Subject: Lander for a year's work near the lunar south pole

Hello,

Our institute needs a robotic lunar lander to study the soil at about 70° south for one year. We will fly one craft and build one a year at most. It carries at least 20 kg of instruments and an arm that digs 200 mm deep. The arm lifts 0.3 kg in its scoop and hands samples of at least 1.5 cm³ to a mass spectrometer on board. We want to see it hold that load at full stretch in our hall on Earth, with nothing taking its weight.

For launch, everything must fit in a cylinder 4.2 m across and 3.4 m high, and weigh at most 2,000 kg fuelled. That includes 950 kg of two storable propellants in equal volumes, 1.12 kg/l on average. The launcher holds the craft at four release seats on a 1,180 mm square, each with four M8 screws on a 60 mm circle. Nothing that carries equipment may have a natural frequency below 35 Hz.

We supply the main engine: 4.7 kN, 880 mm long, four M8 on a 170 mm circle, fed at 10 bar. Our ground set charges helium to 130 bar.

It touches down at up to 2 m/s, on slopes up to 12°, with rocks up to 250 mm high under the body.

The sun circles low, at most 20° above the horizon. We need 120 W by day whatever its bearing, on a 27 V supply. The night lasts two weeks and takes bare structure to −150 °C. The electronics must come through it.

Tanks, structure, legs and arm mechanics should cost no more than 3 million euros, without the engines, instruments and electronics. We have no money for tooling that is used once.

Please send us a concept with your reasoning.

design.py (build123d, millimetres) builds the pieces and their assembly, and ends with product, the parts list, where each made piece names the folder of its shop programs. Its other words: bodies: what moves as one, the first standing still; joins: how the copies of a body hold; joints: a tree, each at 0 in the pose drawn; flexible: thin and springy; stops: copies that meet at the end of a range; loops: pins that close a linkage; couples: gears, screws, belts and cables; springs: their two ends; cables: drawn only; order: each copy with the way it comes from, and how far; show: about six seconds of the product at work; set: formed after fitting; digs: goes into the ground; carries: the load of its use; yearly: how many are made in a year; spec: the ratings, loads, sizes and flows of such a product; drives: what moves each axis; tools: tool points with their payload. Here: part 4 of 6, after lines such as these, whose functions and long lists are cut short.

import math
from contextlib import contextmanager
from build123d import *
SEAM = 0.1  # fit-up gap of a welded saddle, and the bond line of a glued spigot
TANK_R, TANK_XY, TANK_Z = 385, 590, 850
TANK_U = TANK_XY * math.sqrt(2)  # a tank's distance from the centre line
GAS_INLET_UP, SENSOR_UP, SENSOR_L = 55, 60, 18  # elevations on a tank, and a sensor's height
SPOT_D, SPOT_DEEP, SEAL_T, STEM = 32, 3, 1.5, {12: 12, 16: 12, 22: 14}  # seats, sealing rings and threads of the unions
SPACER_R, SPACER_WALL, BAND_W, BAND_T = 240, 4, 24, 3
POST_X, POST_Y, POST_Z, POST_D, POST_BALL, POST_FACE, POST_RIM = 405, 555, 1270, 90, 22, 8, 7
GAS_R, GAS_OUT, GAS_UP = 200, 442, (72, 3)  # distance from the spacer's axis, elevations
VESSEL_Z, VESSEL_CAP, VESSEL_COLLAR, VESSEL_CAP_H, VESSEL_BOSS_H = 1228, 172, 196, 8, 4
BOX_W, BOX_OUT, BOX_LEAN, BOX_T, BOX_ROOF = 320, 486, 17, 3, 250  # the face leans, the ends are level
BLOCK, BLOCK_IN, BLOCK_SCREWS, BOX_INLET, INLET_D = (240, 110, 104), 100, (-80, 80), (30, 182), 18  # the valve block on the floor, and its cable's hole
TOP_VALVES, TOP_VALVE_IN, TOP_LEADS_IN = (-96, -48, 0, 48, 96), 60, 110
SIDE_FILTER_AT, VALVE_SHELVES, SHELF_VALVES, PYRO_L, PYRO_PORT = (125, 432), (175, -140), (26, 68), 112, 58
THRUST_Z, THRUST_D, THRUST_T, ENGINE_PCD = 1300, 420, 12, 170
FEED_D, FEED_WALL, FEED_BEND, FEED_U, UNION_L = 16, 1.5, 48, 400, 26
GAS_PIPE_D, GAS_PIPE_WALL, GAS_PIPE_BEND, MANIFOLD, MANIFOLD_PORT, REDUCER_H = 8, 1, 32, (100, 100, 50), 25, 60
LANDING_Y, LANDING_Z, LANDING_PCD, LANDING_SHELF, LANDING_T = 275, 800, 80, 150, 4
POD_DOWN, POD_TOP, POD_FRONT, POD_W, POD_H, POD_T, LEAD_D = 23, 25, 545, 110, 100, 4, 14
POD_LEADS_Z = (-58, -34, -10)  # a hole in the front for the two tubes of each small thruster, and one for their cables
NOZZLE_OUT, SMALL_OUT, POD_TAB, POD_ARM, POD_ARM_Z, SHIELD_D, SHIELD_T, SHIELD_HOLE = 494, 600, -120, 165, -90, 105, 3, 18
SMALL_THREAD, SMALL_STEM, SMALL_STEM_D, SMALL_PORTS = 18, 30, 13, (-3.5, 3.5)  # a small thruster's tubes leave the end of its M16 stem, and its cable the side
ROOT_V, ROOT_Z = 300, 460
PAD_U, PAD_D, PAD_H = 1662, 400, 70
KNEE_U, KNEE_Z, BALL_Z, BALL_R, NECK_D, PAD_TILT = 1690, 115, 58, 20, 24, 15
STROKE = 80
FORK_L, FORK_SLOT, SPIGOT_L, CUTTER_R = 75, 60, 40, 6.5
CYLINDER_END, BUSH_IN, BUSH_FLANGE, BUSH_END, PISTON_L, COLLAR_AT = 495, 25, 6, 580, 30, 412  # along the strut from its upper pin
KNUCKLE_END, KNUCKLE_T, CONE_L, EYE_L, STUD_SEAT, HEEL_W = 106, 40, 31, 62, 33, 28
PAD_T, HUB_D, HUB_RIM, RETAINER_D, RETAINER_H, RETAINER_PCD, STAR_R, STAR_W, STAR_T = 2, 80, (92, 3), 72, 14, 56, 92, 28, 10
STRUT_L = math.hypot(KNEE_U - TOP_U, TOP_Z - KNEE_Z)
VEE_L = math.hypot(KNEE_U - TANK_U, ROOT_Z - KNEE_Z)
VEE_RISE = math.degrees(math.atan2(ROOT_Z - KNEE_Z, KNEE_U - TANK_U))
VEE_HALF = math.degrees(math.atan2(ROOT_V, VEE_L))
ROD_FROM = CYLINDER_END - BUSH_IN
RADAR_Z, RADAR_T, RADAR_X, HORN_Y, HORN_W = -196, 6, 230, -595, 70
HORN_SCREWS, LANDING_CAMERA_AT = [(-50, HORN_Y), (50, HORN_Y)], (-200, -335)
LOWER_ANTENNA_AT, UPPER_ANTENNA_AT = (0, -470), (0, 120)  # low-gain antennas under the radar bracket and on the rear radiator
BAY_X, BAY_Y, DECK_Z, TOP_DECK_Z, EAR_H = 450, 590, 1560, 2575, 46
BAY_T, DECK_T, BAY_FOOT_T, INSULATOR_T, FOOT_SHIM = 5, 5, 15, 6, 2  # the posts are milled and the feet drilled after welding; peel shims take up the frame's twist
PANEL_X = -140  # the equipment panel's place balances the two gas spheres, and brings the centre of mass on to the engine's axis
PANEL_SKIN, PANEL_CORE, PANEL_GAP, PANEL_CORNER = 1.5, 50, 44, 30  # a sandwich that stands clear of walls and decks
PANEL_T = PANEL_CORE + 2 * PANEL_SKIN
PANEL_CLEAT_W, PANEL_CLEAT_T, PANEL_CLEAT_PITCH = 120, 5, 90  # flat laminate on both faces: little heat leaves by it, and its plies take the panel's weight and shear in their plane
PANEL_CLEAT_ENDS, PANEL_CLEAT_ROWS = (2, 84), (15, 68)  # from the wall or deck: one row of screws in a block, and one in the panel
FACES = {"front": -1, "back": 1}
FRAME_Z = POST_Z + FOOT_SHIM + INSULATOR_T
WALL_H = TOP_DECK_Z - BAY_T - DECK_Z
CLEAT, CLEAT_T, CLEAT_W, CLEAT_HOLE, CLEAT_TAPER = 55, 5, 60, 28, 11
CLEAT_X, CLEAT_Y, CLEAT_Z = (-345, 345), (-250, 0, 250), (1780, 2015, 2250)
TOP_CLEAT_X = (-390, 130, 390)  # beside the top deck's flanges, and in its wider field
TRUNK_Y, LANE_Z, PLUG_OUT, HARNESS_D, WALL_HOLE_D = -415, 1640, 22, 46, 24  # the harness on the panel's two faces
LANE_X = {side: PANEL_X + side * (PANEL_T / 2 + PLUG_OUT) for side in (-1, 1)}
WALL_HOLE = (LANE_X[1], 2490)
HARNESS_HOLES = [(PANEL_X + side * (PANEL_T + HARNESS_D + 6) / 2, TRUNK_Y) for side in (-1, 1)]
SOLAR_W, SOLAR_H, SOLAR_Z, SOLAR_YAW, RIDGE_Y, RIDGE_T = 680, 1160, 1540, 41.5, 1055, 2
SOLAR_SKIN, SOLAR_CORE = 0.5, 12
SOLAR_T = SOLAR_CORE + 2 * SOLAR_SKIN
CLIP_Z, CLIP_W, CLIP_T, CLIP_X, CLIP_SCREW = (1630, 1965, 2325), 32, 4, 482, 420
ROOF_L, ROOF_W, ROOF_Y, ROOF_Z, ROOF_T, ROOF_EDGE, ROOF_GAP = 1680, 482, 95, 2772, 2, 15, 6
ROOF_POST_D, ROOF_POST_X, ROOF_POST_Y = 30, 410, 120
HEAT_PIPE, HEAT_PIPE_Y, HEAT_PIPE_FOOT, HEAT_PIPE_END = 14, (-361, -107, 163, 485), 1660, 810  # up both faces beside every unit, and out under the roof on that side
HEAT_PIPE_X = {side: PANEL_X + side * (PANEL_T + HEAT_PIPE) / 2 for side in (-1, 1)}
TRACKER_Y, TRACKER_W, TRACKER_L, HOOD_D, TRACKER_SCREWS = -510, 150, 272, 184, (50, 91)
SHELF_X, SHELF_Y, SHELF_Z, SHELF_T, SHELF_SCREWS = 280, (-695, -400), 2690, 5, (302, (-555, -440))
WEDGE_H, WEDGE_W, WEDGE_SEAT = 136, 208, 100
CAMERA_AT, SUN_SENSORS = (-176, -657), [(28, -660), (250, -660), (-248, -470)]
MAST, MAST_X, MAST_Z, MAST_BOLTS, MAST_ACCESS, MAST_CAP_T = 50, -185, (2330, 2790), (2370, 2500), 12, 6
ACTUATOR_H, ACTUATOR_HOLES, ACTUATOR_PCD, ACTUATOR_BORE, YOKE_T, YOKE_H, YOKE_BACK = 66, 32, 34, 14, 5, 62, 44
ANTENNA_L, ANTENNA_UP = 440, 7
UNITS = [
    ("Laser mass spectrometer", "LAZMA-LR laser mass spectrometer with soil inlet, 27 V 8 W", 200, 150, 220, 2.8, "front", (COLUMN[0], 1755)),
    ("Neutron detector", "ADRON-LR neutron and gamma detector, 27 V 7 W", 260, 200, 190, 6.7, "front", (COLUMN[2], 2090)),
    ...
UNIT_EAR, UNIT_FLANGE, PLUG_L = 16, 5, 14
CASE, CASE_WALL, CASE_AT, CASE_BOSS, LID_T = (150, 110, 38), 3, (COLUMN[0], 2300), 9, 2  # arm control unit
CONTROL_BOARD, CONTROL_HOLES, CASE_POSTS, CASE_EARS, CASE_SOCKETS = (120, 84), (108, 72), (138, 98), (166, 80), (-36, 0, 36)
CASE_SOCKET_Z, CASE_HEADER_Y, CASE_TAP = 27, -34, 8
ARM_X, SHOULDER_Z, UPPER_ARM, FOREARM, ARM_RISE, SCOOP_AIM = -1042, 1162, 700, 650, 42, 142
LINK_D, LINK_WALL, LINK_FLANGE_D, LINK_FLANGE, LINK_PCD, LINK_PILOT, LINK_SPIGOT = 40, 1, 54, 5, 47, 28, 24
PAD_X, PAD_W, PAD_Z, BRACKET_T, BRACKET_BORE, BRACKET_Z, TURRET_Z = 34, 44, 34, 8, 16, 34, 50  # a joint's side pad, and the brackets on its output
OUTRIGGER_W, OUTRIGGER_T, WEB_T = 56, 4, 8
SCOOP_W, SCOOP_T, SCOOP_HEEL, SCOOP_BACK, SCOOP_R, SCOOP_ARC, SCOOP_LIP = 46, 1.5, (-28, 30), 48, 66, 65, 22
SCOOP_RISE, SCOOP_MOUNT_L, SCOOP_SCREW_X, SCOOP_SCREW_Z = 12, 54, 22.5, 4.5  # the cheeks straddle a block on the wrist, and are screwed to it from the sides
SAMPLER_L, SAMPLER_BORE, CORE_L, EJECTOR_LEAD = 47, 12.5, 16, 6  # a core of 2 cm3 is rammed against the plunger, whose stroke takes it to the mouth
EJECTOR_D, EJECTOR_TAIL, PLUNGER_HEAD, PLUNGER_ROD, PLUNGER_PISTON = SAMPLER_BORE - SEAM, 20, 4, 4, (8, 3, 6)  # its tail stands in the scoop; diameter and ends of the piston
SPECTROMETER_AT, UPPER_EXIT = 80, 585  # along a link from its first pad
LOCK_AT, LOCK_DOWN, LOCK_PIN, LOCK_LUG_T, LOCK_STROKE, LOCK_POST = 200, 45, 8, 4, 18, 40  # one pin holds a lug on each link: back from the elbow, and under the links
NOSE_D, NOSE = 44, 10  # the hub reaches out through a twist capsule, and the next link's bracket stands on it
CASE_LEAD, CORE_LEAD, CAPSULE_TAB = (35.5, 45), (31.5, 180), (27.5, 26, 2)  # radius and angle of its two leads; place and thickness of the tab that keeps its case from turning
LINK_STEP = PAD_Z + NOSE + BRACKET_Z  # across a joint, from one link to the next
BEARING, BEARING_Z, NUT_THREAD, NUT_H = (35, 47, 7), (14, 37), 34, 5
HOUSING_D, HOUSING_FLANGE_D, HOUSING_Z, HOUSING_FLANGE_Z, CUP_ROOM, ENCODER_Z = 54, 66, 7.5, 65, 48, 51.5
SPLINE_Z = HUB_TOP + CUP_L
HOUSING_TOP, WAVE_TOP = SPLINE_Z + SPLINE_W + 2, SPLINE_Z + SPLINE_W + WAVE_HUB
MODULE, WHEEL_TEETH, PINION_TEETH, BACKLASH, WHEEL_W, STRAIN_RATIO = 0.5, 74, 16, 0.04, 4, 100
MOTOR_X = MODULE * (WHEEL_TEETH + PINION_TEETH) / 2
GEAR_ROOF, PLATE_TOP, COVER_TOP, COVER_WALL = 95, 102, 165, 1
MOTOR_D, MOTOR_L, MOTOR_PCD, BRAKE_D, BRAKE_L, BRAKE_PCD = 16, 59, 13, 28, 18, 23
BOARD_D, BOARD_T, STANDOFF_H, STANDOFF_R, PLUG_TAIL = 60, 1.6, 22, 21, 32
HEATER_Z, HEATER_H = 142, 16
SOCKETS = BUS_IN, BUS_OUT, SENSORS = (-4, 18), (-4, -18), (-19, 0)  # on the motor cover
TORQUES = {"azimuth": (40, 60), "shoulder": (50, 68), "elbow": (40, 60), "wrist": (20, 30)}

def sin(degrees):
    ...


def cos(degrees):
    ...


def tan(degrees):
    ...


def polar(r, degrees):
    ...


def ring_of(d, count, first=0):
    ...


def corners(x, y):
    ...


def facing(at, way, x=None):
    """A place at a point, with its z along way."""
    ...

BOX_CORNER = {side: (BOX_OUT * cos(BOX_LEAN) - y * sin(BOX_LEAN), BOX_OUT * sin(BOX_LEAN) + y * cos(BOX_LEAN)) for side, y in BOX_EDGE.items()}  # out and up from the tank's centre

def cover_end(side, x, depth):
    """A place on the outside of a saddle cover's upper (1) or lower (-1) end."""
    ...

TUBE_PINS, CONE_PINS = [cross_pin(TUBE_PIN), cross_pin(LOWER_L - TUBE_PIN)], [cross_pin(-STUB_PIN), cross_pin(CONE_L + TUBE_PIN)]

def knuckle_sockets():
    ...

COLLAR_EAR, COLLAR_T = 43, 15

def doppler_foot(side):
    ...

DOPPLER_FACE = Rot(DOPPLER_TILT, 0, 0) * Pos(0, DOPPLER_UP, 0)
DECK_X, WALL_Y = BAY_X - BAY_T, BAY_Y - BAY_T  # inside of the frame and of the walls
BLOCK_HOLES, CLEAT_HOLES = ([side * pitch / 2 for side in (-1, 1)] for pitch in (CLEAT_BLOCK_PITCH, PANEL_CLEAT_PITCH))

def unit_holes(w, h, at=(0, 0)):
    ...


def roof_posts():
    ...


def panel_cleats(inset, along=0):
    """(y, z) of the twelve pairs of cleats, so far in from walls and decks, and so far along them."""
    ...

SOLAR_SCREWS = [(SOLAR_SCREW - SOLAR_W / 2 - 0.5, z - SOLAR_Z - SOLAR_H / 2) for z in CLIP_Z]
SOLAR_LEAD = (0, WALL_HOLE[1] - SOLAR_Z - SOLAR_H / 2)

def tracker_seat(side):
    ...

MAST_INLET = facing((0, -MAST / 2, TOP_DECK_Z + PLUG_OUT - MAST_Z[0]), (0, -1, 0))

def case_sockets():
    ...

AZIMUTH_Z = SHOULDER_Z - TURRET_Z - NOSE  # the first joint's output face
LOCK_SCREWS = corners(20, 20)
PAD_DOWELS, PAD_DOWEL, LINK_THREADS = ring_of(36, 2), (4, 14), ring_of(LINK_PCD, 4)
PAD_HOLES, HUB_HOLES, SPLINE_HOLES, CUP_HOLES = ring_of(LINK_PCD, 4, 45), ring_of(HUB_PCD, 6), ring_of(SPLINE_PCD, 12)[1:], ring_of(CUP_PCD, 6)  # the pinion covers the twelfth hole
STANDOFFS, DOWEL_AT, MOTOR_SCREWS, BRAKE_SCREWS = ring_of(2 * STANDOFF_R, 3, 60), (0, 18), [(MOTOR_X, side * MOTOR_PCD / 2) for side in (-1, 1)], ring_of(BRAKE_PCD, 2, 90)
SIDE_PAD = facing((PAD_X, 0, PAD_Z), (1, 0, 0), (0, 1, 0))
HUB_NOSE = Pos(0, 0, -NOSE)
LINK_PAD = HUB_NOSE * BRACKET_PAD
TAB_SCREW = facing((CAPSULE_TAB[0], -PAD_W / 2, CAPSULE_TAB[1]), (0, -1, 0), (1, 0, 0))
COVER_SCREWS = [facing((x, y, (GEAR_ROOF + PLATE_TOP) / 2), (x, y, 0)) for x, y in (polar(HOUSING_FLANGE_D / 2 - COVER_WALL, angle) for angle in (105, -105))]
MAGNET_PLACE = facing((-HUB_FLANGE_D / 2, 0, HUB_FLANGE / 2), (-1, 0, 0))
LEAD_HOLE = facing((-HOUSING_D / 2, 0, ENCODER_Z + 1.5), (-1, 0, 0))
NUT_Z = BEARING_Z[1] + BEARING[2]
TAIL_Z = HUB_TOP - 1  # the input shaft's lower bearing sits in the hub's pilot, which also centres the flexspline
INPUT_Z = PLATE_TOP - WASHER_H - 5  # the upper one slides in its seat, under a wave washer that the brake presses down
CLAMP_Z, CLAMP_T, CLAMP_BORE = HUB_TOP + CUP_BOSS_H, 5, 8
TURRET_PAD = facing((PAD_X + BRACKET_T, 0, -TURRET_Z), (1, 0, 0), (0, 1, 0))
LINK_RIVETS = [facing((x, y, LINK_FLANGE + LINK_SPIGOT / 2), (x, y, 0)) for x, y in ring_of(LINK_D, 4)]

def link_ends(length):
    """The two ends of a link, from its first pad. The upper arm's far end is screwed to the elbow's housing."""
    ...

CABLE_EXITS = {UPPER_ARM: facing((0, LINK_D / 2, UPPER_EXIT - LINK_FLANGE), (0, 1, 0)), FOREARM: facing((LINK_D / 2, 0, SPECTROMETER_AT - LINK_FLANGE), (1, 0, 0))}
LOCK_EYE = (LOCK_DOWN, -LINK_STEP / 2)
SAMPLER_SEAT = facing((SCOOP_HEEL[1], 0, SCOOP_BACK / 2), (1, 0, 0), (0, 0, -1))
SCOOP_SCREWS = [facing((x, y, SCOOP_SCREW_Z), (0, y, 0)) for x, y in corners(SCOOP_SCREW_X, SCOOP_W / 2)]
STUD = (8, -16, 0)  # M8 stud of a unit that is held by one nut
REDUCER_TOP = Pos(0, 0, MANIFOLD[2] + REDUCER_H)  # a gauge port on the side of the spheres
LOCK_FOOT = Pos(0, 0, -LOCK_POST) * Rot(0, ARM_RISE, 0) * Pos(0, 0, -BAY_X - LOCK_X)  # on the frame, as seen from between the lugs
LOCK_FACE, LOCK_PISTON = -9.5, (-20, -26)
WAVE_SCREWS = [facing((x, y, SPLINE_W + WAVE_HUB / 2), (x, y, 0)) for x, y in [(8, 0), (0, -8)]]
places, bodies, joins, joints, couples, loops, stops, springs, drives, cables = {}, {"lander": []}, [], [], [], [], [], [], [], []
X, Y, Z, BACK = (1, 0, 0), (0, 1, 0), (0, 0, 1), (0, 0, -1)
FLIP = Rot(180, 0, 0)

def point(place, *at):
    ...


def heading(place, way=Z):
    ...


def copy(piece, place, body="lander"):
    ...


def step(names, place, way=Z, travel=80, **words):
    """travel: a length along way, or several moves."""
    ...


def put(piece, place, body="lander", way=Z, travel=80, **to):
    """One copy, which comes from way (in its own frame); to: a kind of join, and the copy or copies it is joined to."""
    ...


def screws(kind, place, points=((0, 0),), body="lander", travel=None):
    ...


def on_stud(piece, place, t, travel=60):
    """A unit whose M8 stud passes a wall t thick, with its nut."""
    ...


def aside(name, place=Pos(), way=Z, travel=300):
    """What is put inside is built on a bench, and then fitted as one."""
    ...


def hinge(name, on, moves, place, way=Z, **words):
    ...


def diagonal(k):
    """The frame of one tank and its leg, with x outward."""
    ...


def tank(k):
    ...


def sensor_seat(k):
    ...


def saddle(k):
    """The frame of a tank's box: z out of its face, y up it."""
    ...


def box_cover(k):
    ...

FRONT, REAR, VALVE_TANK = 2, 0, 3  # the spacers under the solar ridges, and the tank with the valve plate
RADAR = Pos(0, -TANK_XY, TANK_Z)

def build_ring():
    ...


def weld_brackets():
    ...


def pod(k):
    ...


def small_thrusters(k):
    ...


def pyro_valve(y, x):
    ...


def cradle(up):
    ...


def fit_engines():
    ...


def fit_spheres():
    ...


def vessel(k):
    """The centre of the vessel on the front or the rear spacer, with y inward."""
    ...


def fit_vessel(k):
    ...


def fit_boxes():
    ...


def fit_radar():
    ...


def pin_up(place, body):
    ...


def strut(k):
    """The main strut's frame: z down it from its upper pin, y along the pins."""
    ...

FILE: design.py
def build_leg(k):
    vee, barrel, rod, pad = (f"leg {k + 1} {part}" for part in ("vee", "cylinder", "rod", "pad"))
    knee = diagonal(k) * Pos(KNEE_U, 0, KNEE_Z) * Rot(0, 0, 180) * Rot(0, -VEE_RISE, 0)
    sole, down = diagonal(k) * Pos(PAD_U, 0, 0), strut(k)
    with aside(f"leg {k + 1} frame", knee, (-1, 0, 0)):
        knuckle = put("Foot knuckle", knee, vee)
        for side, socket in zip((-1, 1), knuckle_sockets()):
            along = knee * socket
            cone = put("Strut cone", along, vee, glue=knuckle)
            leg = put("Lower strut", along * Pos(0, 0, CONE_L), vee, glue=cone)
            out = Vector(*polar(1, side * VEE_HALF), 0)
            eye = put("Root eye", knee * facing((VEE_L, side * ROOT_V, 0), -out, (0, 0, -side)), vee, way=BACK, glue=leg)
            for place, pair in zip([*CONE_PINS, Pos(0, 0, CONE_L) * TUBE_PINS[1]], ([knuckle, cone], [leg, cone], [leg, eye])):
                put("Spring pin", along * place, vee, travel=50, press=pair)
        with aside(f"pad {k + 1}", sole, BACK, 40):
            dish = put("Pad dish", sole, pad)
            core = put("Pad core", sole, pad, glue=dish)
            skin = put("Pad skin", sole * Pos(0, 0, PAD_H - PAD_T), pad, glue=core)
            star = put("Pad star", sole * Pos(0, 0, PAD_H), pad, glue=skin)
            put("Pad hub", sole, pad, travel=100, glue=[dish, core, skin, star])
            put("Ball stud", sole * Pos(0, 0, BALL_Z), vee, press=knuckle)
            put("Ball retainer", sole * Pos(0, 0, BALL_Z), pad)
            screws("M5x16", sole * Pos(0, 0, BALL_Z + RETAINER_H - 5.5), ring_of(RETAINER_PCD, 4, 45), pad)
    for side in (-1, 1):
        pin_up(diagonal(k) * facing((TANK_U, side * ROOT_V, ROOT_Z), (0, side, 0)), "lander")
    with aside(f"main strut {k + 1}", down, (-1, 0, 0), 150):
        cylinder = put("Strut cylinder", down * Pos(0, 0, FORK_L), barrel)
        put("Sensor collar", down * Pos(0, 0, COLLAR_AT), barrel, travel=110, glue=cylinder)
        put("Upper fork", down, barrel, way=BACK, glue=cylinder)
        cartridge = put("Crush cartridge", down * Pos(0, 0, FORK_L + SPIGOT_L), barrel, travel=400)
        with aside(f"piston rod {k + 1}", down, travel=80):
            shaft = put("Piston rod", down * Pos(0, 0, ROD_FROM), rod)
            piston = put("Piston", down * Pos(0, 0, ROD_FROM), rod, way=BACK, glue=shaft)
        bush = put("Guide bush", down * Pos(0, 0, CYLINDER_END), barrel, travel=520)
        put("Gland nut", down * Pos(0, 0, CYLINDER_END), barrel, travel=520)
        put("Lower fork", down * Pos(0, 0, STRUT_L) * Rot(0, 180, 0), rod, way=BACK, glue=shaft)
        put("Touchdown sensor", down * Pos(0, COLLAR_EAR, COLLAR_AT) * FLIP, barrel, travel=30)
    pin_up(down * facing((0, 0, 0), Y), barrel)
    pin_up(down * facing((0, 0, STRUT_L), Y), rod)
    name = f"leg {k + 1}"
    joints.append({"name": name + " stroke", "type": "slide", "on": barrel, "moves": rod, "at": point(down, 0, 0, CYLINDER_END), "axis": heading(down, BACK), "range": [0, STROKE]})
    hinge(name + " strut pivot", "lander", barrel, down, Y)
    hinge(name + " hinge", "lander", vee, diagonal(k) * Pos(TANK_U, 0, ROOT_Z), Y)
    joints.append({"name": name + " ankle", "type": "ball", "on": vee, "moves": pad, "at": point(sole, 0, 0, BALL_Z), "axis": [0, 0, 1], "range": [-PAD_TILT, PAD_TILT], "holds_by": "load"})
    loops.append({"between": [rod, vee], "at": point(knee), "axis": heading(down, Y)})
    stops.extend({"joint": name + " stroke", "at": at, "between": [piston, other]} for at, other in ((0, bush), (STROKE, cylinder)))
    springs.append({"copy": cartridge, "from": [barrel, point(down, 0, 0, FORK_L + SPIGOT_L)], "to": [rod, point(down, 0, 0, ROD_FROM - PISTON_L)]})


def cleat(at, first, second):
    """An angle in the corner at a point, with its legs along two ways."""
    place = facing(at, Vector(first).cross(Vector(second)), first)
    put("Cleat", place, way=(1, 1, 0), travel=20)
    screws("M5x10", place * facing((CLEAT_HOLE, CLEAT_T, 0), Y))
    screws("M5x10", place * facing((CLEAT_T, CLEAT_HOLE, 0), X))


def unit_place(face, at):
    side = FACES[face]
    return facing((PANEL_X + side * PANEL_T / 2, *at), (side, 0, 0), (0, side, 0))


def mount_units():
    for name, _, w, h, _, _, face, at in UNITS:
        put(name, unit_place(face, at))
        screws("M5x16", unit_place(face, at) * Pos(0, 0, UNIT_FLANGE), unit_holes(w, h))


def plug_in(place, body="lander"):
    socket = put("Socket", place, body, travel=20)
    return lambda: put("Plug", place, body, travel=20, snap=socket)


def solar_panel(side):
    """The middle of a front panel's back."""
    return Pos(0, -RIDGE_Y, SOLAR_Z + SOLAR_H / 2) * Rot(0, 0, side * SOLAR_YAW) * Rot(90, 0, 0) * Pos(side * (SOLAR_W / 2 + 0.5), 0, 0)


def roof(side):
    return Pos(0, ROOF_Y + side * (ROOF_W + ROOF_GAP) / 2, ROOF_Z)


def cleat_blocks(*inward):
    """The blocks at the panel's edges from which these ways lead inward: x along the edge, y inward."""
    edges = [((y, z), Z if z == DECK_Z else BACK if abs(y) < WALL_Y else (0, -y / WALL_Y, 0)) for y, z in panel_cleats(0)]
    return [facing((PANEL_X, *at), X, Vector(way).cross(Vector(X))) for at, way in edges if way in inward]


def cleat_faces(block):
    return [block * Rot(0, turn, 0) * Pos(0, 0, PANEL_T / 2) for turn in (0, 180)]


def screw_cleats(block, row):
    for face in cleat_faces(block):
        screws("M5x16", face * Pos(0, row, PANEL_CLEAT_T), [(x, 0) for x in CLEAT_HOLES])


def screw_blocks(inward):
    """From outside, through a wall or deck."""
    for block in cleat_blocks(inward):
        screws("M6x16", block * facing((0, -BAY_T, 0), (0, -1, 0), X), [(x, 0) for x in BLOCK_HOLES])


def build_frame():
    for x, y in corners(POST_X, POST_Y):
        put("Foot shim", Pos(x, y, POST_Z))
        put("Insulator", Pos(x, y, POST_Z + FOOT_SHIM))
    with aside("bay frame"):
        deck = put("Deck", Pos(0, 0, DECK_Z - DECK_T))
        arches = [put("Frame arch", facing((0, y, 0), (0, -1, 0), X), way=(0, -1, 0), weld=deck) for y in (-WALL_Y, BAY_Y)]
        sides = {side: put(piece, facing((x, 0, 0), X, Y), way=(0, 0, side), weld=[deck, *arches]) for side, piece, x in ((1, "Frame side", DECK_X), (-1, "Arm side", -BAY_X))}
        for sx, sy in corners(1, 1):
            place = facing((sx * POST_X, sy * POST_Y, FRAME_Z + BAY_FOOT_T * (sx != sy)), (0, 0, sx * sy), (sx, 0, 0))
            put("Frame foot", place, way=(0, 0, -sx * sy), weld=[sides[sx], arches[sy > 0]])
        for at in HARNESS_HOLES:
            put("Harness grommet", Pos(*at, DECK_Z), travel=20, glue=deck)
        put("Lead grommet", LOCK_SEAT, travel=20, glue=sides[-1])
        for block in cleat_blocks(Z):
            put("Cleat block", block, way=Y)
        screw_blocks(Z)
    screws("M10x40", Pos(0, 0, FRAME_Z + BAY_FOOT_T), corners(POST_X, POST_Y))


def build_solar_vee(turn):
    vee = Rot(0, 0, turn)
    with aside(f"solar vee {turn}", travel=1100):
        ridge = put("Ridge strip", vee * Pos(0, -RIDGE_Y, SOLAR_Z))
        for side in (-1, 1):
            back, turned_over = vee * solar_panel(side), Rot(0, 90 - 90 * side, 0)
            layer = lambda z, t: back * Pos(0, 0, z + t * (side < 0)) * turned_over
            skin = put("Solar substrate", layer(0, SOLAR_SKIN), way=(0, 0, side), glue=ridge)
            core = put("Solar core", layer(SOLAR_SKIN, SOLAR_CORE), way=(0, 0, side), glue=skin)
            front = put("Solar substrate", layer(SOLAR_T - SOLAR_SKIN, SOLAR_SKIN), way=(0, 0, side), glue=core)
            put("Solar cells", back * Pos(0, 0, SOLAR_T), glue=front)
            for z, (x, y) in zip(CLIP_Z, SOLAR_SCREWS):
                put("Solar clip", vee * Pos(0, 0, z) * turned_over, way=Y, glue=skin)
                screws("M5x12", back * Pos(side * x, y, -CLIP_T) * FLIP)
    screws("M5x10", vee * facing((0, CLIP_T - WALL_Y, 0), Y, X), [(side * CLIP_SCREW, -z) for z in CLIP_Z for side in (-1, 1)])


def fit_control_unit():
    case = unit_place("back", CASE_AT)
    with aside("arm control unit", case):
        put("Control case", case)
        put("Control board", case * Pos(0, 0, CASE_BOSS + 4))
        screws("M3x8", case * Pos(0, 0, CASE_BOSS + 4 + BOARD_T), corners(CONTROL_HOLES[0] / 2, CONTROL_HOLES[1] / 2))
        for place in case_sockets():
            plug_in(case * place)()
        put("Control lid", case * Pos(0, 0, CASE[2]))
        screws("M3x8", case * Pos(0, 0, CASE[2] + LID_T), corners(CASE_POSTS[0] / 2, CASE_POSTS[1] / 2))
    screws("M5x16", case * Pos(0, 0, UNIT_FLANGE), corners(CASE_EARS[0] / 2, CASE_EARS[1] / 2))


def build_bay():
    """The structure is screwed together empty; the units go in through its open sides."""
    layer = lambda x: facing((PANEL_X + x, 0, 0), X, Y)
    with aside("equipment panel"):
        core = put("Panel core", layer(-PANEL_CORE / 2))
        skins = {"front": put("Equipment panel", layer(-PANEL_T / 2), way=BACK, glue=core), "back": put("Panel back skin", layer(PANEL_CORE / 2), glue=core)}
        for face, skin in skins.items():
            put("Harness grommet", unit_place(face, (TRUNK_Y, LANE_Z)), travel=20, glue=skin)
        for block in cleat_blocks(Z, BACK, Y, (0, -1, 0)):
            for face in cleat_faces(block):
                put("Panel cleat", face, travel=20)
            screw_cleats(block, PANEL_CLEAT_ROWS[1])
        for block in cleat_blocks(BACK, Y, (0, -1, 0)):
            put("Cleat block", block, way=(0, -1, 0), travel=40)
            screw_cleats(block, PANEL_CLEAT_ROWS[0])
    for block in cleat_blocks(Z):
        screw_cleats(block, PANEL_CLEAT_ROWS[0])
    for side, piece, y in ((-1, "Front wall", -WALL_Y), (1, "Rear wall", BAY_Y)):
        plating = put(piece, facing((0, y, 0), (0, -1, 0), X), way=(0, 0, -side))
        put("Wall grommet", facing((WALL_HOLE[0], side * BAY_Y, WALL_HOLE[1]), (0, side, 0)), travel=20, glue=plating)
        for x in CLEAT_X:
            cleat((x, side * WALL_Y, DECK_Z), (0, -side, 0), Z)
        screw_blocks((0, -side, 0))
    fit_mast()
    for turn in (0, 180):
        build_solar_vee(turn)
    with aside("top deck", travel=[(0, 0, 8), (1100, 0, 0)]):
        ceiling = put("Top deck", Pos(0, 0, TOP_DECK_Z - BAY_T))
        for at in HARNESS_HOLES:
            put("Harness grommet", Pos(*at, TOP_DECK_Z), travel=20, glue=ceiling)
        for at in roof_posts():
            put("Roof post", Pos(*at, TOP_DECK_Z))
            screws("M6x20", Pos(*at, TOP_DECK_Z - BAY_T) * FLIP)
    for at in [(x, side * WALL_Y) for x in TOP_CLEAT_X for side in (-1, 1)]:
        cleat((*at, DECK_Z + WALL_H), (0, -at[1] / WALL_Y, 0), BACK)
    screw_blocks(BACK)
    mount_units()
    fit_control_unit()
    pipes = {y: [] for y in HEAT_PIPE_Y}
    for y in HEAT_PIPE_Y:
        for face, piece in (("front", "Front heat pipe"), ("back", "Heat pipe")):
            pipes[y].append(put(piece, Pos(HEAT_PIPE_X[FACES[face]], y, TOP_DECK_Z) * Rot(0, 0, 90 + 90 * FACES[face]), travel=1000, glue=skins[face]))
    for face, skin in skins.items():
        put(f"{face.capitalize()} blanket", unit_place(face, (0, 0)), travel=700, glue=skin)
    for side, piece in ((1, "Rear radiator"), (-1, "Radiator")):  # the rear one slips in under the mast's cap
        put(piece, roof(side) * FLIP, way=BACK, travel=[(0, 0, -8), (0, 20, 0), (0, 0, -200)] if side > 0 else 200, glue=[name for y in pipes if side * (y - ROOF_Y) > 0 for name in pipes[y]])
        screws("M6x16 button", roof(side), corners(ROOF_POST_X, ROOF_POST_Y))
    on_stud("Low-gain antenna", roof(1) * Pos(*UPPER_ANTENNA_AT), ROOF_T)


def fit_trackers():
    top = Pos(0, TRACKER_Y, SHELF_Z)
    with aside("tracker shelf", travel=250):
        shelf = put("Tracker shelf", Pos(0, 0, TOP_DECK_Z))
        wedge = put("Tracker wedge", top, weld=shelf)
        for side in (-1, 1):
            put("Wedge gable", top * facing((0, side * (WEDGE_W / 2 - SHELF_T), 0), (0, side, 0), (-side, 0, 0)), weld=[wedge, shelf])
        on_stud("Survey camera", Pos(*CAMERA_AT, SHELF_Z), SHELF_T)
        for at in SUN_SENSORS:
            on_stud("Sun sensor", Pos(*at, SHELF_Z), SHELF_T, travel=18)
    for side in (-1, 1):
        screws("M5x10", Pos(0, 0, TOP_DECK_Z + SHELF_T), [(side * SHELF_SCREWS[0], y) for y in SHELF_SCREWS[1]])
    for side in (-1, 1):
        put("Star tracker", top * tracker_seat(side))
        screws("M5x12", top * tracker_seat(side) * Pos(0, 0, 6), corners(*TRACKER_SCREWS))


ANTENNA_BASE = Pos(MAST_X, BAY_Y + MAST / 2, MAST_Z[1] + MAST_CAP_T)
ANTENNA_HEAD = ANTENNA_BASE * facing((0, YOKE_BACK, ACTUATOR_H + YOKE_H), (0, -1, 0), X)


def fit_mast():
    mast = Pos(MAST_X, BAY_Y + MAST / 2, MAST_Z[0])
    with aside("mast", travel=500):
        pole = put("Mast", mast)
        put("Mast cap", mast * Pos(0, 0, MAST_Z[1] - MAST_Z[0]), weld=pole)
        put("Box grommet", mast * MAST_INLET, travel=20, glue=pole)
    for z in MAST_BOLTS:
        put("Screw M6x16", facing((MAST_X, BAY_Y + 3, z), Y, Z), travel=MAST + 30)
        put("Lock nut M6", facing((MAST_X, WALL_Y, z), (0, -1, 0)), travel=20)


def fit_antenna():
    for name, place, on, moves, way, span in (("antenna azimuth", ANTENNA_BASE, "lander", "antenna yoke", Z, [-90, 90]), ("antenna elevation", ANTENNA_HEAD, "antenna yoke", "antenna", BACK, [-5, 85])):
        pair = [copy("Actuator case", place, on), copy("Actuator output", place, moves)]
        step(pair, place)
        screws("M4x10", place * Pos(0, 0, 5), corners(ACTUATOR_HOLES, ACTUATOR_HOLES), on, travel=300)
        output = place * Pos(0, 0, ACTUATOR_H) * Rot(0, 0, (180 - ANTENNA_UP) * (moves == "antenna"))
        places["Actuator output"][-1] = output * Pos(0, 0, -ACTUATOR_H)
        carried = put("Antenna" if moves == "antenna" else "Antenna yoke", output, moves)
        if moves != "antenna":
            for hole in (Pos(0, 0, YOKE_T), facing((0, YOKE_BACK + YOKE_T, YOKE_H), Y)):
                put("Lead grommet", output * hole, moves, travel=20, glue=carried)
        screws("M4x14" if moves == "antenna" else "M4x10", output * Pos(0, 0, 8 if moves == "antenna" else YOKE_T), ring_of(ACTUATOR_PCD, 4, 45), moves)
        hinge(name, on, moves, output, way, range=span)
        drives.append({"joint": name, "by": pair, "rated": 12, "peak": 20, "speed": 2, "brake": True})


def bearing(piece, place, inner, outer, shaft=None, housing=None, way=Z, travel=60):
    """Both rings of a bearing in one step."""
    rings = [copy(piece + " inner ring", place, inner), copy(piece + " outer ring", place, outer)]
    step(rings, place, way, travel)
    joins.extend([ring, other, "press"] for ring, other in zip(rings, (shaft, housing)) if other)
    return rings


def build_joint(name, case, out, fixed, moving, ends):
    """One arm joint. case, out: the frames of its housing and of its output hub; fixed, moving: the bodies that carry them; ends: the hub's turn in the housing at each end of its range."""
    rotor, motor, at = name + " input", name + " motor", lambda z: Pos(0, 0, z)
    housing = put("Joint housing", case, fixed)
    lower = bearing("Output bearing", case * at(BEARING_Z[0]), moving, fixed, housing=housing, way=BACK)
    upper = bearing("Output bearing", case * at(BEARING_Z[1]), moving, fixed, housing=housing)
    put("Lip seal", case * at(9.5), fixed, way=BACK, press=housing)
    hub = put("Output hub", out, moving, way=BACK, press=[lower[0], upper[0]])
    put("Magnet", out * MAGNET_PLACE * at(-2), moving, travel=12, glue=hub)
    put("Dowel", out * HUB_NOSE * Pos(*DOWEL_AT, -5), moving, way=BACK, travel=15, press=hub)
    put("Bearing nut", out * at(NUT_Z), moving)
    put("Encoder rotor", out * at(NUT_Z + NUT_H), moving, glue=hub)
    put("Encoder stator", case * at(ENCODER_Z), fixed, glue=housing)
    tail = bearing("Tail bearing", case * at(TAIL_Z), rotor, moving, housing=hub)
    cup = copy("Flexspline", out * at(SPLINE_Z), moving)
    step([cup], case)
    put("Clamp ring", out * at(CLAMP_Z), moving)
    screws("M5x16", out * at(CLAMP_Z + CLAMP_T), CUP_HOLES, moving)
    put("Circular spline", case * at(SPLINE_Z), fixed)
    with aside(name + " input shaft", case, travel=40):
        shaft = put("Input shaft", case, rotor, press=tail[0])
        wheel = put("Spur wheel", case * at(WAVE_TOP + 1), rotor, glue=shaft)
        wave = put("Wave generator", case * at(SPLINE_Z), rotor, way=BACK)
        for place in WAVE_SCREWS:
            put("Set screw", case * at(SPLINE_Z) * place, rotor, travel=20)
    put("Joint gasket", case * at(HOUSING_TOP), fixed, travel=40)
    with aside(name + " motor plate", case, travel=40):
        put("Motor plate", case, fixed)
        axle, half_tooth = case * Pos(MOTOR_X, 0, PLATE_TOP), Rot(0, 0, 180 / PINION_TEETH)
        pair = [copy("Gear motor", axle, fixed), copy("Motor shaft", axle * half_tooth, motor)]
        step(pair, case)
        screws("M2x10", case * at(GEAR_ROOF) * FLIP, MOTOR_SCREWS, fixed)
        pinion = put("Pinion", case * Pos(MOTOR_X, 0, WAVE_TOP + 0.7) * half_tooth, motor, way=BACK, glue=pair[1])
    screws("M3x30", case * at(PLATE_TOP), SPLINE_HOLES, fixed)
    bearing("Input bearing", case * at(INPUT_Z), rotor, fixed, shaft)
    put("Wave washer", case * at(INPUT_Z + 5), fixed, travel=30)
    brake = [copy("Brake body", case * at(PLATE_TOP), fixed), copy("Brake disc", case * at(PLATE_TOP), rotor)]
    step(brake, case)
    screws("M2x22", case * at(PLATE_TOP + BRAKE_L), BRAKE_SCREWS, fixed)
    step([copy("Standoff", case * Pos(x, y, PLATE_TOP), fixed) for x, y in STANDOFFS], case)
    put("Driver board", case * at(PLATE_TOP + STANDOFF_H), fixed)
    screws("M2.5x6", case * at(PLATE_TOP + STANDOFF_H + BOARD_T), STANDOFFS, fixed)
    with aside(name + " cover", case, travel=90):  # its sockets are wired on the bench, and plugged to the board before it is lowered
        cover = put("Motor cover", case, fixed)
        put("Joint heater", case * at(HEATER_Z), fixed, way=BACK, glue=cover)
        plugs = [plug_in(case * Pos(x, y, COVER_TOP), fixed) for x, y in SOCKETS]
    for place in COVER_SCREWS:
        screws("M2.5x5 button", case * place * at(COVER_WALL), body=fixed)
    put("Encoder grommet", case * LEAD_HOLE, fixed, travel=20, glue=housing)
    for turn in ends:
        put("Travel switch", case * Rot(0, 0, turn), fixed, way=(-1, 0, 0), travel=20, glue=housing)
    capsule = [copy("Capsule case", case, fixed), copy("Capsule core", out, moving)]
    step(capsule, case, BACK, 45)
    joins.append([capsule[1], hub, "glue"])
    screws("M3x8", case * TAB_SCREW * Pos(0, 0, CAPSULE_TAB[2]), body=fixed)
    for plug in plugs:
        plug()
    if name != "elbow":  # there the link's pilot locates it
        for x, y in PAD_DOWELS:
            put("Pad dowel", case * SIDE_PAD * Pos(x, y, -PAD_DOWEL[1] / 2), fixed, travel=20, press=housing)
    wire_joint(case, fixed, ends)
    return rotor, motor, wave, cup, wheel, pinion, pair


UNLOCKED = {"launch lock": LOCK_STROKE}
SWUNG_OUT = {**UNLOCKED, "shoulder": 95}
UNFOLD = {"shoulder": {"after": UNLOCKED}, "elbow": {"after": SWUNG_OUT}, "azimuth": {"after": {**SWUNG_OUT, "elbow": 135}}}  # the arm swings out and opens before it turns


def drive_joint(name, case, on, moves, way, span, parts, fixed):
    rotor, motor, wave, cup, wheel, pinion, pair = parts
    hinge(name, on, moves, case * Pos(0, 0, (BEARING_Z[0] + BEARING_Z[1] + BEARING[2]) / 2), way, range=span, **UNFOLD.get(name, {}))
    spin = way if fixed == on else tuple(-v for v in way)
    hinge(rotor, fixed, rotor, case * Pos(0, 0, GEAR_ROOF), spin)
    hinge(motor, fixed, motor, case * Pos(MOTOR_X, 0, PLATE_TOP), spin)
    couples.append({"follows": rotor, "drive": name, "ratio": -STRAIN_RATIO, "between": [wave, cup], "unit": True})
    couples.append({"follows": motor, "drive": rotor, "ratio": -WHEEL_TEETH / PINION_TEETH, "between": [pinion, wheel]})
    drives.append({"joint": name, "by": pair, "rated": TORQUES[name][0], "peak": TORQUES[name][1], "speed": 3, "brake": True})


def across(x, y, z, aim, way=1):
    """A level joint's frame: z along +y or -y, x at aim degrees above +x."""
    return facing((x, y, z), (0, way, 0), (cos(aim), 0, sin(aim)))


ELBOW = (ARM_X + UPPER_ARM * cos(ARM_RISE), SHOULDER_Z + UPPER_ARM * sin(ARM_RISE))
WRIST = (ELBOW[0] - FOREARM * cos(ARM_RISE), ELBOW[1] - FOREARM * sin(ARM_RISE))
UPPER_Y, FORE_Y = -LINK_STEP, -2 * LINK_STEP
AZIMUTH = facing((ARM_X, 0, AZIMUTH_Z), BACK, X)
SHOULDER_CASE, SHOULDER_OUT = (across(ARM_X, -PAD_Z, SHOULDER_Z, aim) for aim in (0, ARM_RISE))
ELBOW_CASE = across(ELBOW[0], UPPER_Y - PAD_Z, ELBOW[1], ARM_RISE + 180)
WRIST_CASE, WRIST_OUT = (across(WRIST[0], FORE_Y - BRACKET_Z - NOSE, WRIST[1], aim, -1) for aim in (SCOOP_AIM, ARM_RISE))
SCOOP_MOUNT = WRIST_CASE * SIDE_PAD * Rot(0, 0, 180)
SCOOP = SCOOP_MOUNT * Pos(0, 0, SCOOP_RISE)
SAMPLER = SCOOP * SAMPLER_SEAT
SPECTROMETER = ELBOW_CASE * LINK_PAD * Pos(0, 0, SPECTROMETER_AT) * Rot(0, 0, -90)
LOCK = SHOULDER_OUT * LINK_PAD * Pos(*LOCK_EYE, UPPER_ARM - PAD_X - LOCK_AT)
LOCK_SEAT = LOCK * LOCK_FOOT * Pos(0, 0, BAY_T)
link_tubes = {}


def fit_link_end(place, body, way=BACK):
    """Gives the step that rivets it."""
    end = put("Link end", place, body, way=way, glue=link_tubes[body])
    return lambda: [put("Link rivet", place * rivet, body, travel=20, stake=[link_tubes[body], end]) for rivet in LINK_RIVETS]


def build_link(piece, place, length, body):
    """Its ends are bonded in a jig, then drilled with the tube and riveted."""
    near, far = (place * end for end in link_ends(length))
    with aside(body + " link", place, travel=30):
        link = link_tubes[body] = put(piece, place * Pos(0, 0, LINK_FLANGE), body)
        lug = Pos(0, 0, LOCK_AT - PAD_X + 0.5) * Rot(0, 0, 180) if body == "forearm" else Pos(0, 0, length - PAD_X - LOCK_AT + 0.5)
        put("Lock lug", place * lug, body, travel=length, weld=link)
        fit_link_end(near, body)()
        if body == "forearm":
            fit_link_end(far, body)()
            put("Arm spectrometer", SPECTROMETER, body, way=Y, glue=link)
        else:
            put("Link grommet", place * Pos(0, 0, LINK_FLANGE) * CABLE_EXITS[length], body, travel=20, glue=link)
    bolt_link(place, body)


def bolt_link(pad, body):
    screws("M3x14", pad * Pos(0, 0, -BRACKET_T) * FLIP, PAD_HOLES, body)


def fit_launch_lock():
    pair = [copy("Launch lock", LOCK), copy("Lock pin", LOCK, "lock pin")]
    step(pair, LOCK, travel=[(0, 0, -25), (0, -400, 0)])
    through_arch = [(60, 0, 0), (0, 0, 50), (BAY_X - 60, 0, 0), (0, -1200, 0)]
    screws("M6x12", LOCK_SEAT, LOCK_SCREWS, travel=[heading(LOCK_SEAT.inverse(), move) for move in through_arch])
    joints.append({"name": "launch lock", "type": "slide", "on": "lander", "moves": "lock pin", "at": point(LOCK, 0, 0, LOCK_FACE), "axis": heading(LOCK, BACK), "range": [0, LOCK_STROKE]})
    stops.extend({"joint": "launch lock", "at": at, "between": pair[::-1]} for at in (0, LOCK_STROKE))
    drives.append({"joint": "launch lock", "by": pair, "rated": 150, "peak": 300, "speed": 0.2, "brake": True})


def fit_ejector(sampler):
    pair = [copy("Ejector", SAMPLER, "scoop"), copy("Ejector plunger", SAMPLER, "ejector plunger")]
    step(pair, SAMPLER)
    joins.append([pair[0], sampler, "glue"])
    joints.append({"name": "ejector", "type": "slide", "on": "scoop", "moves": "ejector plunger", "at": point(SAMPLER, 0, 0, PLUNGER_PISTON[2]), "axis": heading(SAMPLER), "range": [0, CORE_L]})
    stops.extend({"joint": "ejector", "at": at, "between": pair[::-1]} for at in (0, CORE_L))
    drives.append({"joint": "ejector", "by": pair, "rated": 50, "peak": 80, "speed": 0.1})


def bolt_bracket(piece, out, body):
    put(piece, out, body, way=BACK, travel=30)
    screws("M4x16", out * Pos(0, 0, -BRACKET_T) * FLIP, HUB_HOLES, body)


def build_arm():
    rows = (("azimuth", AZIMUTH, AZIMUTH, "lander", "turret", BACK, [-90, 90]), ("shoulder", SHOULDER_CASE, SHOULDER_OUT, "turret", "upper arm", BACK, [0, 225]),
            ("elbow", ELBOW_CASE, ELBOW_CASE, "upper arm", "forearm", Z, [0, 290]), ("wrist", WRIST_CASE, WRIST_OUT, "forearm", "scoop", Z, [-50, 220]))
    with aside("arm", way=(-1, 0, 0)):
        for name, case, out, on, moves, way, span in rows:
            fixed, moving = (moves, on) if name == "wrist" else (on, moves)
            drawn = math.degrees(math.atan2(*heading(case.inverse() * out, X)[1::-1]))
            ends = [drawn + way[2] * (-1 if name == "wrist" else 1) * end for end in span]
            with aside(name + " joint", out if name == "wrist" else case, (-1, 0, 0), 40):
                parts = build_joint(name, case, out, fixed, moving, ends)
                bolt_bracket("Turret" if name == "azimuth" else "Link bracket", out * HUB_NOSE, moving)
                if name == "elbow":  # screwed on before it is bonded into the tube
                    rivet = fit_link_end(case * SIDE_PAD, on, Z)
                    screws("M3x12", case * SIDE_PAD * Pos(0, 0, LINK_FLANGE), PAD_HOLES, on)
            drive_joint(name, case, on, moves, way, span, parts, fixed)
            if name == "shoulder":
                screws("M3x14", AZIMUTH * HUB_NOSE * TURRET_PAD, PAD_HOLES, "turret")
                build_link("Upper arm tube", out * LINK_PAD, UPPER_ARM, moves)
            if name == "elbow":
                rivet()
                build_link("Forearm tube", out * LINK_PAD, FOREARM, moves)
            if name == "wrist":
                bolt_link(out * LINK_PAD, on)
        put("Scoop mount", SCOOP_MOUNT, "scoop", travel=30)
        screws("M3x14", SCOOP_MOUNT * Pos(0, 0, BRACKET_T), PAD_HOLES, "scoop")
        with aside("scoop", SCOOP):
            shell = put("Scoop", SCOOP, "scoop")
            for y, way in ((-SCOOP_W / 2, Z), (SCOOP_W / 2 + SCOOP_T, BACK)):
                put("Scoop cheek", SCOOP * facing((0, y, 0), (0, -1, 0), X), "scoop", way=way, weld=shell)
            sampler = put("Sampling tube", SAMPLER, "scoop", weld=shell)
            fit_ejector(sampler)
        for place in SCOOP_SCREWS:
            screws("M3x8", SCOOP_MOUNT * place * Pos(0, 0, SCOOP_T), body="scoop")
    screws("M3x14", AZIMUTH * SIDE_PAD * Pos(0, 0, WEB_T), PAD_HOLES)


def copies(piece, shape):
    return [place * shape for place in places[piece]]


def build():
    build_ring()
    weld_brackets()
    fit_engines()
    fit_spheres()
    for k in (FRONT, REAR):
        fit_vessel(k)
    fit_boxes()
    fit_radar()
    for k in range(4):
        build_leg(k)
    build_frame()
    build_bay()
    fit_trackers()
    fit_antenna()
    build_arm()
    fit_launch_lock()


# ---------------------------------------------------------------- harness and hoses
def cable(d, *way, finish="#77787c rubber"):
    """way: its corners, which are rounded to over three diameters. A body's name among them carries those that follow."""
    body, path = "lander", []
    for item in way:
        if isinstance(item, str):
            body = item
        elif not path or (Vector(item) - path[-1][1]).length > 0.01:
            path.append((body, Vector(item)))
    through = [(*path[0], path[1][1] - path[0][1])]
    for (_, before), (body, here), (_, after) in zip(path, path[1:], path[2:]):
        a, b = (here - before).normalized(), (after - here).normalized()
        back = 3.6 * d * tan(a.get_angle(b) / 2)
        through += [(body, here - a * back, a), (body, here + b * back, b)] if back > 0.1 else [(body, here, a)]
    through.append((*path[-1], path[-1][1] - path[-2][1]))
    cables.append({"d": d, "finish": finish, "through": [[body, [round(v, 2) for v in at], [round(v, 4) for v in to.normalized()]] for body, at, to in through]})


def at_all(place, *points):
    return [tuple(point(place, *p)) for p in points]

ROOF_LANE_Z, BELOW_DECK_Z, CABLE_D = TOP_DECK_Z + PLUG_OUT, 1480, 5
REDUCER_Z, LINE_D = THRUST_Z + THRUST_T + MANIFOLD[2] + 30, 8  # 7 mm bore
LANE_R, LANES_UP, LANES_ROUND, LANES_DROP = 410, (16, 19.5, 23), (90, 83, 76), (0, 0, 16)  # under a tank: the tubes from its mate, to its mate, and to the landing engine
CROSS_DOWN = (270, 288)  # under a spacer's axis: fuel and oxidiser cross one below the other
plugged = {}


def to_hub(side, y, z):
    """From a point on one face straight to its lowest lane, and along that to the hole through the panel."""
    x = LANE_X[side]
    return [(x, y, z), *[(x, y, LANE_Z)] * (y != TRUNK_Y), (x, TRUNK_Y, LANE_Z), (PANEL_X, TRUNK_Y, LANE_Z)]


def from_plug(side, y, z, middle):
    """From a plug that looks down: across under its unit, whose middle is given, and down over the nearest heat pipe."""
    lane, drop = z - PLUG_OUT, min(HEAT_PIPE_Y, key=lambda pipe: abs(pipe - middle))
    if lane < LANE_Z + PLUG_OUT:
        return to_hub(side, y, z)
    return [(LANE_X[side], y, z), (LANE_X[side], y, lane), *to_hub(side, drop, lane)]


def over_deck(side, *way):
    """A way that ends on the top deck, and goes on down through its hole."""
    return [*way, (LANE_X[side], way[-1][1], ROOF_LANE_Z), *to_hub(side, TRUNK_Y, ROOF_LANE_Z)]


def under_deck(side, *way):
    return [*way, *to_hub(side, TRUNK_Y, BELOW_DECK_Z)]


def unit(label):
    """From the next free pin of a unit's plug. label: its name, with its number if there are two."""
    name, n = (label[:-2], int(label[-1])) if label[-1].isdigit() else (label, 1)
    _, _, _, h, _, _, face, (y, z) = [row for row in UNITS if row[0] == name][n - 1]
    used = plugged[label] = plugged.get(label, 0) + 1
    return from_plug(FACES[face], y + 6 * (used // 2) * (-1) ** used, z - h / 2 - PLUG_L, y)


def arm_control(k):
    x, y, z = point(unit_place("back", CASE_AT) * case_sockets()[k], 0, 0, PLUG_TAIL)
    return [(x, y, z), *from_plug(1, y, z, CASE_AT[0])[1:]]


def connect(a, b, d=CABLE_D):
    """Joins two ways to the hub where they first meet."""
    while len(a) > 2 and len(b) > 2 and a[-2] == b[-2]:
        a, b = a[:-1], b[:-1]
    way = []
    for item in a[:-1] + b[::-1]:
        last = way[-2:]
        if len(last) == 2 and not any(isinstance(p, str) for p in (*last, item)) and (Vector(last[1]) - Vector(last[0])).cross(Vector(item) - Vector(last[1])).length < 1e-6:
            way.pop()
        way.append(item)
    cable(d, *way)


def wire_bay():
    connect(unit("Battery"), unit("Power regulator"), 6)
    connect(unit("Isotope generator"), unit("Night timer"))
    shared = ["Inertial unit 1", "Inertial unit 2", "Valve driver", "Radio 1", "Radio 2", "Radar electronics", "Science controller"]  # either computer can land the craft and work it
    users = {"Power regulator": ["Computer 1", "Computer 2", "Night timer", "Amplifier 1", "Amplifier 2", *shared], "Computer 1": ["Computer 2", *shared], "Computer 2": shared,
             "Science controller": ["Laser mass spectrometer", "Neutron detector", "Ion analyser", "Dust monitor", "Camera electronics"], "Radio 1": ["Amplifier 1"], "Radio 2": ["Amplifier 2"]}
    for source, labels in users.items():
        for label in labels:
            connect(unit(label), unit(source))
    connect(arm_control(0), unit("Power regulator"))
    for n in (1, 2):
        connect(arm_control(2), unit(f"Computer {n}"), 3)
    for x in CASE_SOCKETS:
        cable(3, *at_all(unit_place("back", CASE_AT), (x, 8 - CASE[1] / 2, CASE_SOCKET_Z), (x, CASE_HEADER_Y, CASE_SOCKET_Z), (x, CASE_HEADER_Y, CASE_BOSS + 4 + BOARD_T)))
    x, z = WALL_HOLE
    for end in (-1, 1):
        for side in (-1, 1):
            lead = at_all(Rot(0, 0, 90 + 90 * end) * solar_panel(side), (*SOLAR_LEAD, SOLAR_T), (*SOLAR_LEAD, -30))
            connect([*lead, (x, end * (BAY_Y + 60), z), (x, end * (BAY_Y - 60), z), *to_hub(1, HEAT_PIPE_Y[-1] if end > 0 else TRUNK_Y, z)], unit("Power regulator"), 4)
    for n, side in ((1, -1), (2, 1)):
        x, y, z = point(Pos(0, TRACKER_Y, SHELF_Z) * tracker_seat(side), 0, TRACKER_W / 2 + 4, 28)
        lead = [(x, y, z), (x, y + 33, z), (x, y + 33, SHELF_Z + 30), (x, y + 100, SHELF_Z + 30), (x, y + 100, ROOF_LANE_Z)]
        connect(over_deck(side, *lead), unit(f"Computer {n}"))
    for (x, y), label in zip([CAMERA_AT, *SUN_SENSORS], ["Camera electronics", "Computer 1", "Computer 2", "Computer 1"]):
        connect([(x, y, SHELF_Z + STUD[1]), (x, y, ROOF_LANE_Z), (LANE_X[-1], TRUNK_Y - 60, ROOF_LANE_Z), *to_hub(-1, TRUNK_Y, ROOF_LANE_Z)], unit(label), 4)


def wire_antenna():
    x, y, z = point(ANTENNA_BASE)
    foot, head = z + ACTUATOR_H, z + ACTUATOR_H + YOKE_H
    mast = lambda dx: over_deck(-1, (x + dx, y, ROOF_LANE_Z), (x + dx, y - 50, ROOF_LANE_Z), (LANE_X[-1], y - 120, ROOF_LANE_Z))
    connect([(x - 11, y, z), (x - 11, y, z - 30), *mast(-4)], unit("Valve driver"), 3)
    connect(["antenna yoke", (x, y, head - 34), (x, y, foot), "lander", (x, y, z), *mast(0)], unit("Valve driver"), 3)
    bow = [(x, y + YOKE_BACK + 30, head), (x + 56, y + YOKE_BACK + 30, head), (x + 56, y, foot + 16), (x + 3, y, foot + 16), (x + 3, y, foot - 4)]
    connect(["antenna", point(ANTENNA_HEAD, 0, 0, ACTUATOR_H), "antenna yoke", point(ANTENNA_HEAD), *bow, "lander", (x + 3, y, z), *mast(3)], unit("Amplifier 2"), 3)
    connect(unit("Amplifier 1"), unit("Amplifier 2"), 3)
    x, y, z = point(roof(1), *UPPER_ANTENNA_AT, STUD[1])
    connect(over_deck(1, (x, y, z), (x, y, ROOF_LANE_Z)), unit("Amplifier 1"), 3)


def round_tank(k, z):
    """From under a tank, up beside its feed pipe to the height z."""
    v = -60  # on the side away from the drain valve
    round_it = [(-x, v, -down) for x, down in (polar(TANK_R + 35, angle) for angle in (90, 60, 30, 0))]
    return at_all(tank(k), *round_it, (FEED_U - TANK_U, v, z - TANK_Z))


def under_tank(k):
    return under_deck(1, *round_tank(k, BELOW_DECK_Z))


def level(k):
    """A tank's frame with y up, and z out through its box."""
    return saddle(k) * Rot(BOX_LEAN, 0, 0)


def round_sump(k):
    """Outside the propellant tubes, past the union for the valves."""
    return at_all(tank(k), (190, 0, -TANK_R - 42), (110, -60, -TANK_R - 40))


def out_of_box(k):
    """From inside a box, through its grommet, to under the tank."""
    x, out, low = -BOX_INLET[0], BOX_CORNER[-1][0] - BOX_INLET[1], BOX_CORNER[-1][1]
    return [*at_all(level(k), (x, low + 34, out), (x, low - 50, out), (x, -250, 385), (x, -350, 295)), *round_sump(k)]


def wire_pod(k):
    body = 36  # radius of the large thruster's valve housing, which feeds the small ones and the touchdown sensor
    lead = at_all(pod(k), (NOZZLE_OUT - body, 0, -30), (TANK_R + 30, 0, -30), (TANK_R + 30, 0, -POD_H - 10), (TANK_R - 30, 0, -275))
    connect(lead + round_sump(k) + under_tank(k), unit("Valve driver"))
    for place, y in zip(small_thrusters(k), (2, -2) if k % 2 else (-2, 2)):
        side = SHIELD_T - (SMALL_THREAD + SMALL_STEM) / 2
        stem = at_all(place, (SMALL_STEM_D / 2, 0, side), (20, 0, side), (20, 0, side - 70))
        cable(3, *stem, *at_all(pod(k), (POD_FRONT + 30, y, POD_LEADS_Z[2]), (NOZZLE_OUT + body, y, POD_LEADS_Z[2])))
    cable(3, *at_all(pod(k), (NOZZLE_OUT, 0, POD_TOP + 12), (NOZZLE_OUT, 0, POD_TOP + 36)), point(strut(k), 70, COLLAR_EAR, COLLAR_AT - 130), f"leg {k + 1} cylinder",
          *at_all(strut(k), (0, COLLAR_EAR, COLLAR_AT - 60), (0, COLLAR_EAR, COLLAR_AT - 24)))


def wire_box(k):
    x, out, low = -BOX_INLET[0], BOX_CORNER[-1][0] - BOX_INLET[1], BOX_CORNER[-1][1]
    inlet = out_of_box(k) + under_tank(k)
    if k != VALVE_TANK:
        connect([point(level(k), x, low + 34, BOX_CORNER[-1][0] - BLOCK_IN - 24), *inlet], unit("Valve driver"))
        return
    for at in TOP_VALVES:
        back = TOP_VALVE_IN - TOP_LEADS_IN
        coil = at_all(box_cover(k) * cover_end(1, 0, TOP_VALVE_IN), (at, -20, 15), (at, back, 15), (0, back, 15), (0, back, -60))
        connect(coil + at_all(level(k), (x, 100, 420), (x, low + 34, out + 30)) + inlet, unit("Valve driver"), 3)
    for y in VALVE_SHELVES:
        for at in SHELF_VALVES:
            coil = at_all(pyro_valve(y, at), (0, 0, PYRO_L), (0, 0, PYRO_L + 18), (20, 50, PYRO_L + 18))
            connect([*coil, point(saddle(k), -BOX_W / 2 - at - 20, -310, 380), *inlet[3:]], unit("Valve driver"), 3)


def wire_stage():
    for k, (sx, sy) in enumerate(corners(1, 1)):
        wire_pod(k)
        wire_box(k)
        sensor = at_all(sensor_seat(k), (0, 0, SEAL_T + SENSOR_L), (0, 0, 42))
        connect(under_deck(1, *sensor, (sx * 620, sy * 400, 1215), (sx * 400, sy * 330, 1270), (sx * 330, sy * 280, BELOW_DECK_Z)), unit("Valve driver"), 3)
    for side in (-1, 1):
        connect(under_deck(1, (0, side * LANDING_Y, LANDING_Z + 86), (0, side * LANDING_Y, LANDING_Z + 160), (90, side * 240, LANDING_Z + 260), (90, side * 240, BELOW_DECK_Z)), unit("Valve driver"))
    connect(under_deck(1, (105, 0, THRUST_Z - 130), (155, 0, THRUST_Z - 130), (155, 0, BELOW_DECK_Z)), unit("Valve driver"))
    connect(under_deck(1, (-30, 0, REDUCER_Z), (-70, 0, REDUCER_Z), (-70, 0, BELOW_DECK_Z)), unit("Valve driver"), 3)
    connect(under_deck(1, point(Pos(0, 0, THRUST_Z + THRUST_T) * REDUCER_TOP, 0, 0, SEAL_T + SENSOR_L), (0, 0, BELOW_DECK_Z)), unit("Valve driver"), 3)
    connect(under_deck(1, *at_all(LOCK_SEAT, (0, 0, -BAY_T), (0, 0, 80))), unit("Valve driver"), 3)
    deck = RADAR * Pos(0, 0, RADAR_Z)
    home = lambda side: under_deck(-1, *at_all(RADAR * Pos(side * 110, 0, 0), (0, -400, -SPACER_R - 14), (0, SPACER_R + 20, -SPACER_R - 14), (0, SPACER_R + 20, BELOW_DECK_Z - TANK_Z)))
    for side in (-1, 1):
        connect([*at_all(deck * doppler_foot(side) * DOPPLER_FACE, (-side * 65, 0, 0), (-side * 65, 0, -26)), point(deck, side * 90, -420, 40), *home(side)], unit("Radar electronics"))
    connect([*at_all(deck, (0, HORN_Y + HORN_W / 2, 30), (0, -420, 30)), *home(-1)], unit("Radar electronics"))
    connect([*at_all(deck * Pos(*LOWER_ANTENNA_AT), (0, 0, -RADAR_T - STUD[1]), (0, 0, 30), (-30, 50, 30)), *home(-1)], unit("Amplifier 1"), 3)
    connect([*at_all(deck * Pos(*LANDING_CAMERA_AT), (34, 0, 34), (70, 0, 34), (90, -110, 34)), *home(-1)], unit("Camera electronics"), 4)


def line(d, *way):
    """A steel tube that is bent on the craft and welded at both ends; it is listed among the cables"""
    cable(d, *way, finish="stainless steel")


def hose(*way):
    """A braided hose with a union at each end."""
    cable(3, *way, finish="stainless steel")


def lay_helium():
    port = GAS_R + SEAM + 15 + SEAL_T + UNION_L
    for up, rise in zip(GAS_UP, ([], [(880, 285, 1120)])):
        way = at_all(cradle(up) * Pos(0, 0, GAS_OUT), (0, port, 0), (0, port + 44, 0))
        line(8, *way, *rise, (470, 270 - up, 1280), (120, 0, REDUCER_Z - up / 4), (30, 0, REDUCER_Z - up / 4))
    for k in (FRONT, REAR):
        line(8, *at_all(vessel(k), (0, port, 0), (0, port + 70, 0), (0, TANK_XY - 200, REDUCER_Z - VESSEL_Z), (0, TANK_XY - 30, REDUCER_Z - VESSEL_Z)))


def behind_plate(at, z=STUD[1]):
    """From a point on the valve plate into the box."""
    return at_all(saddle(VALVE_TANK) * Pos(*at, BOX_OUT), (0, 0, z), (0, 0, -45))
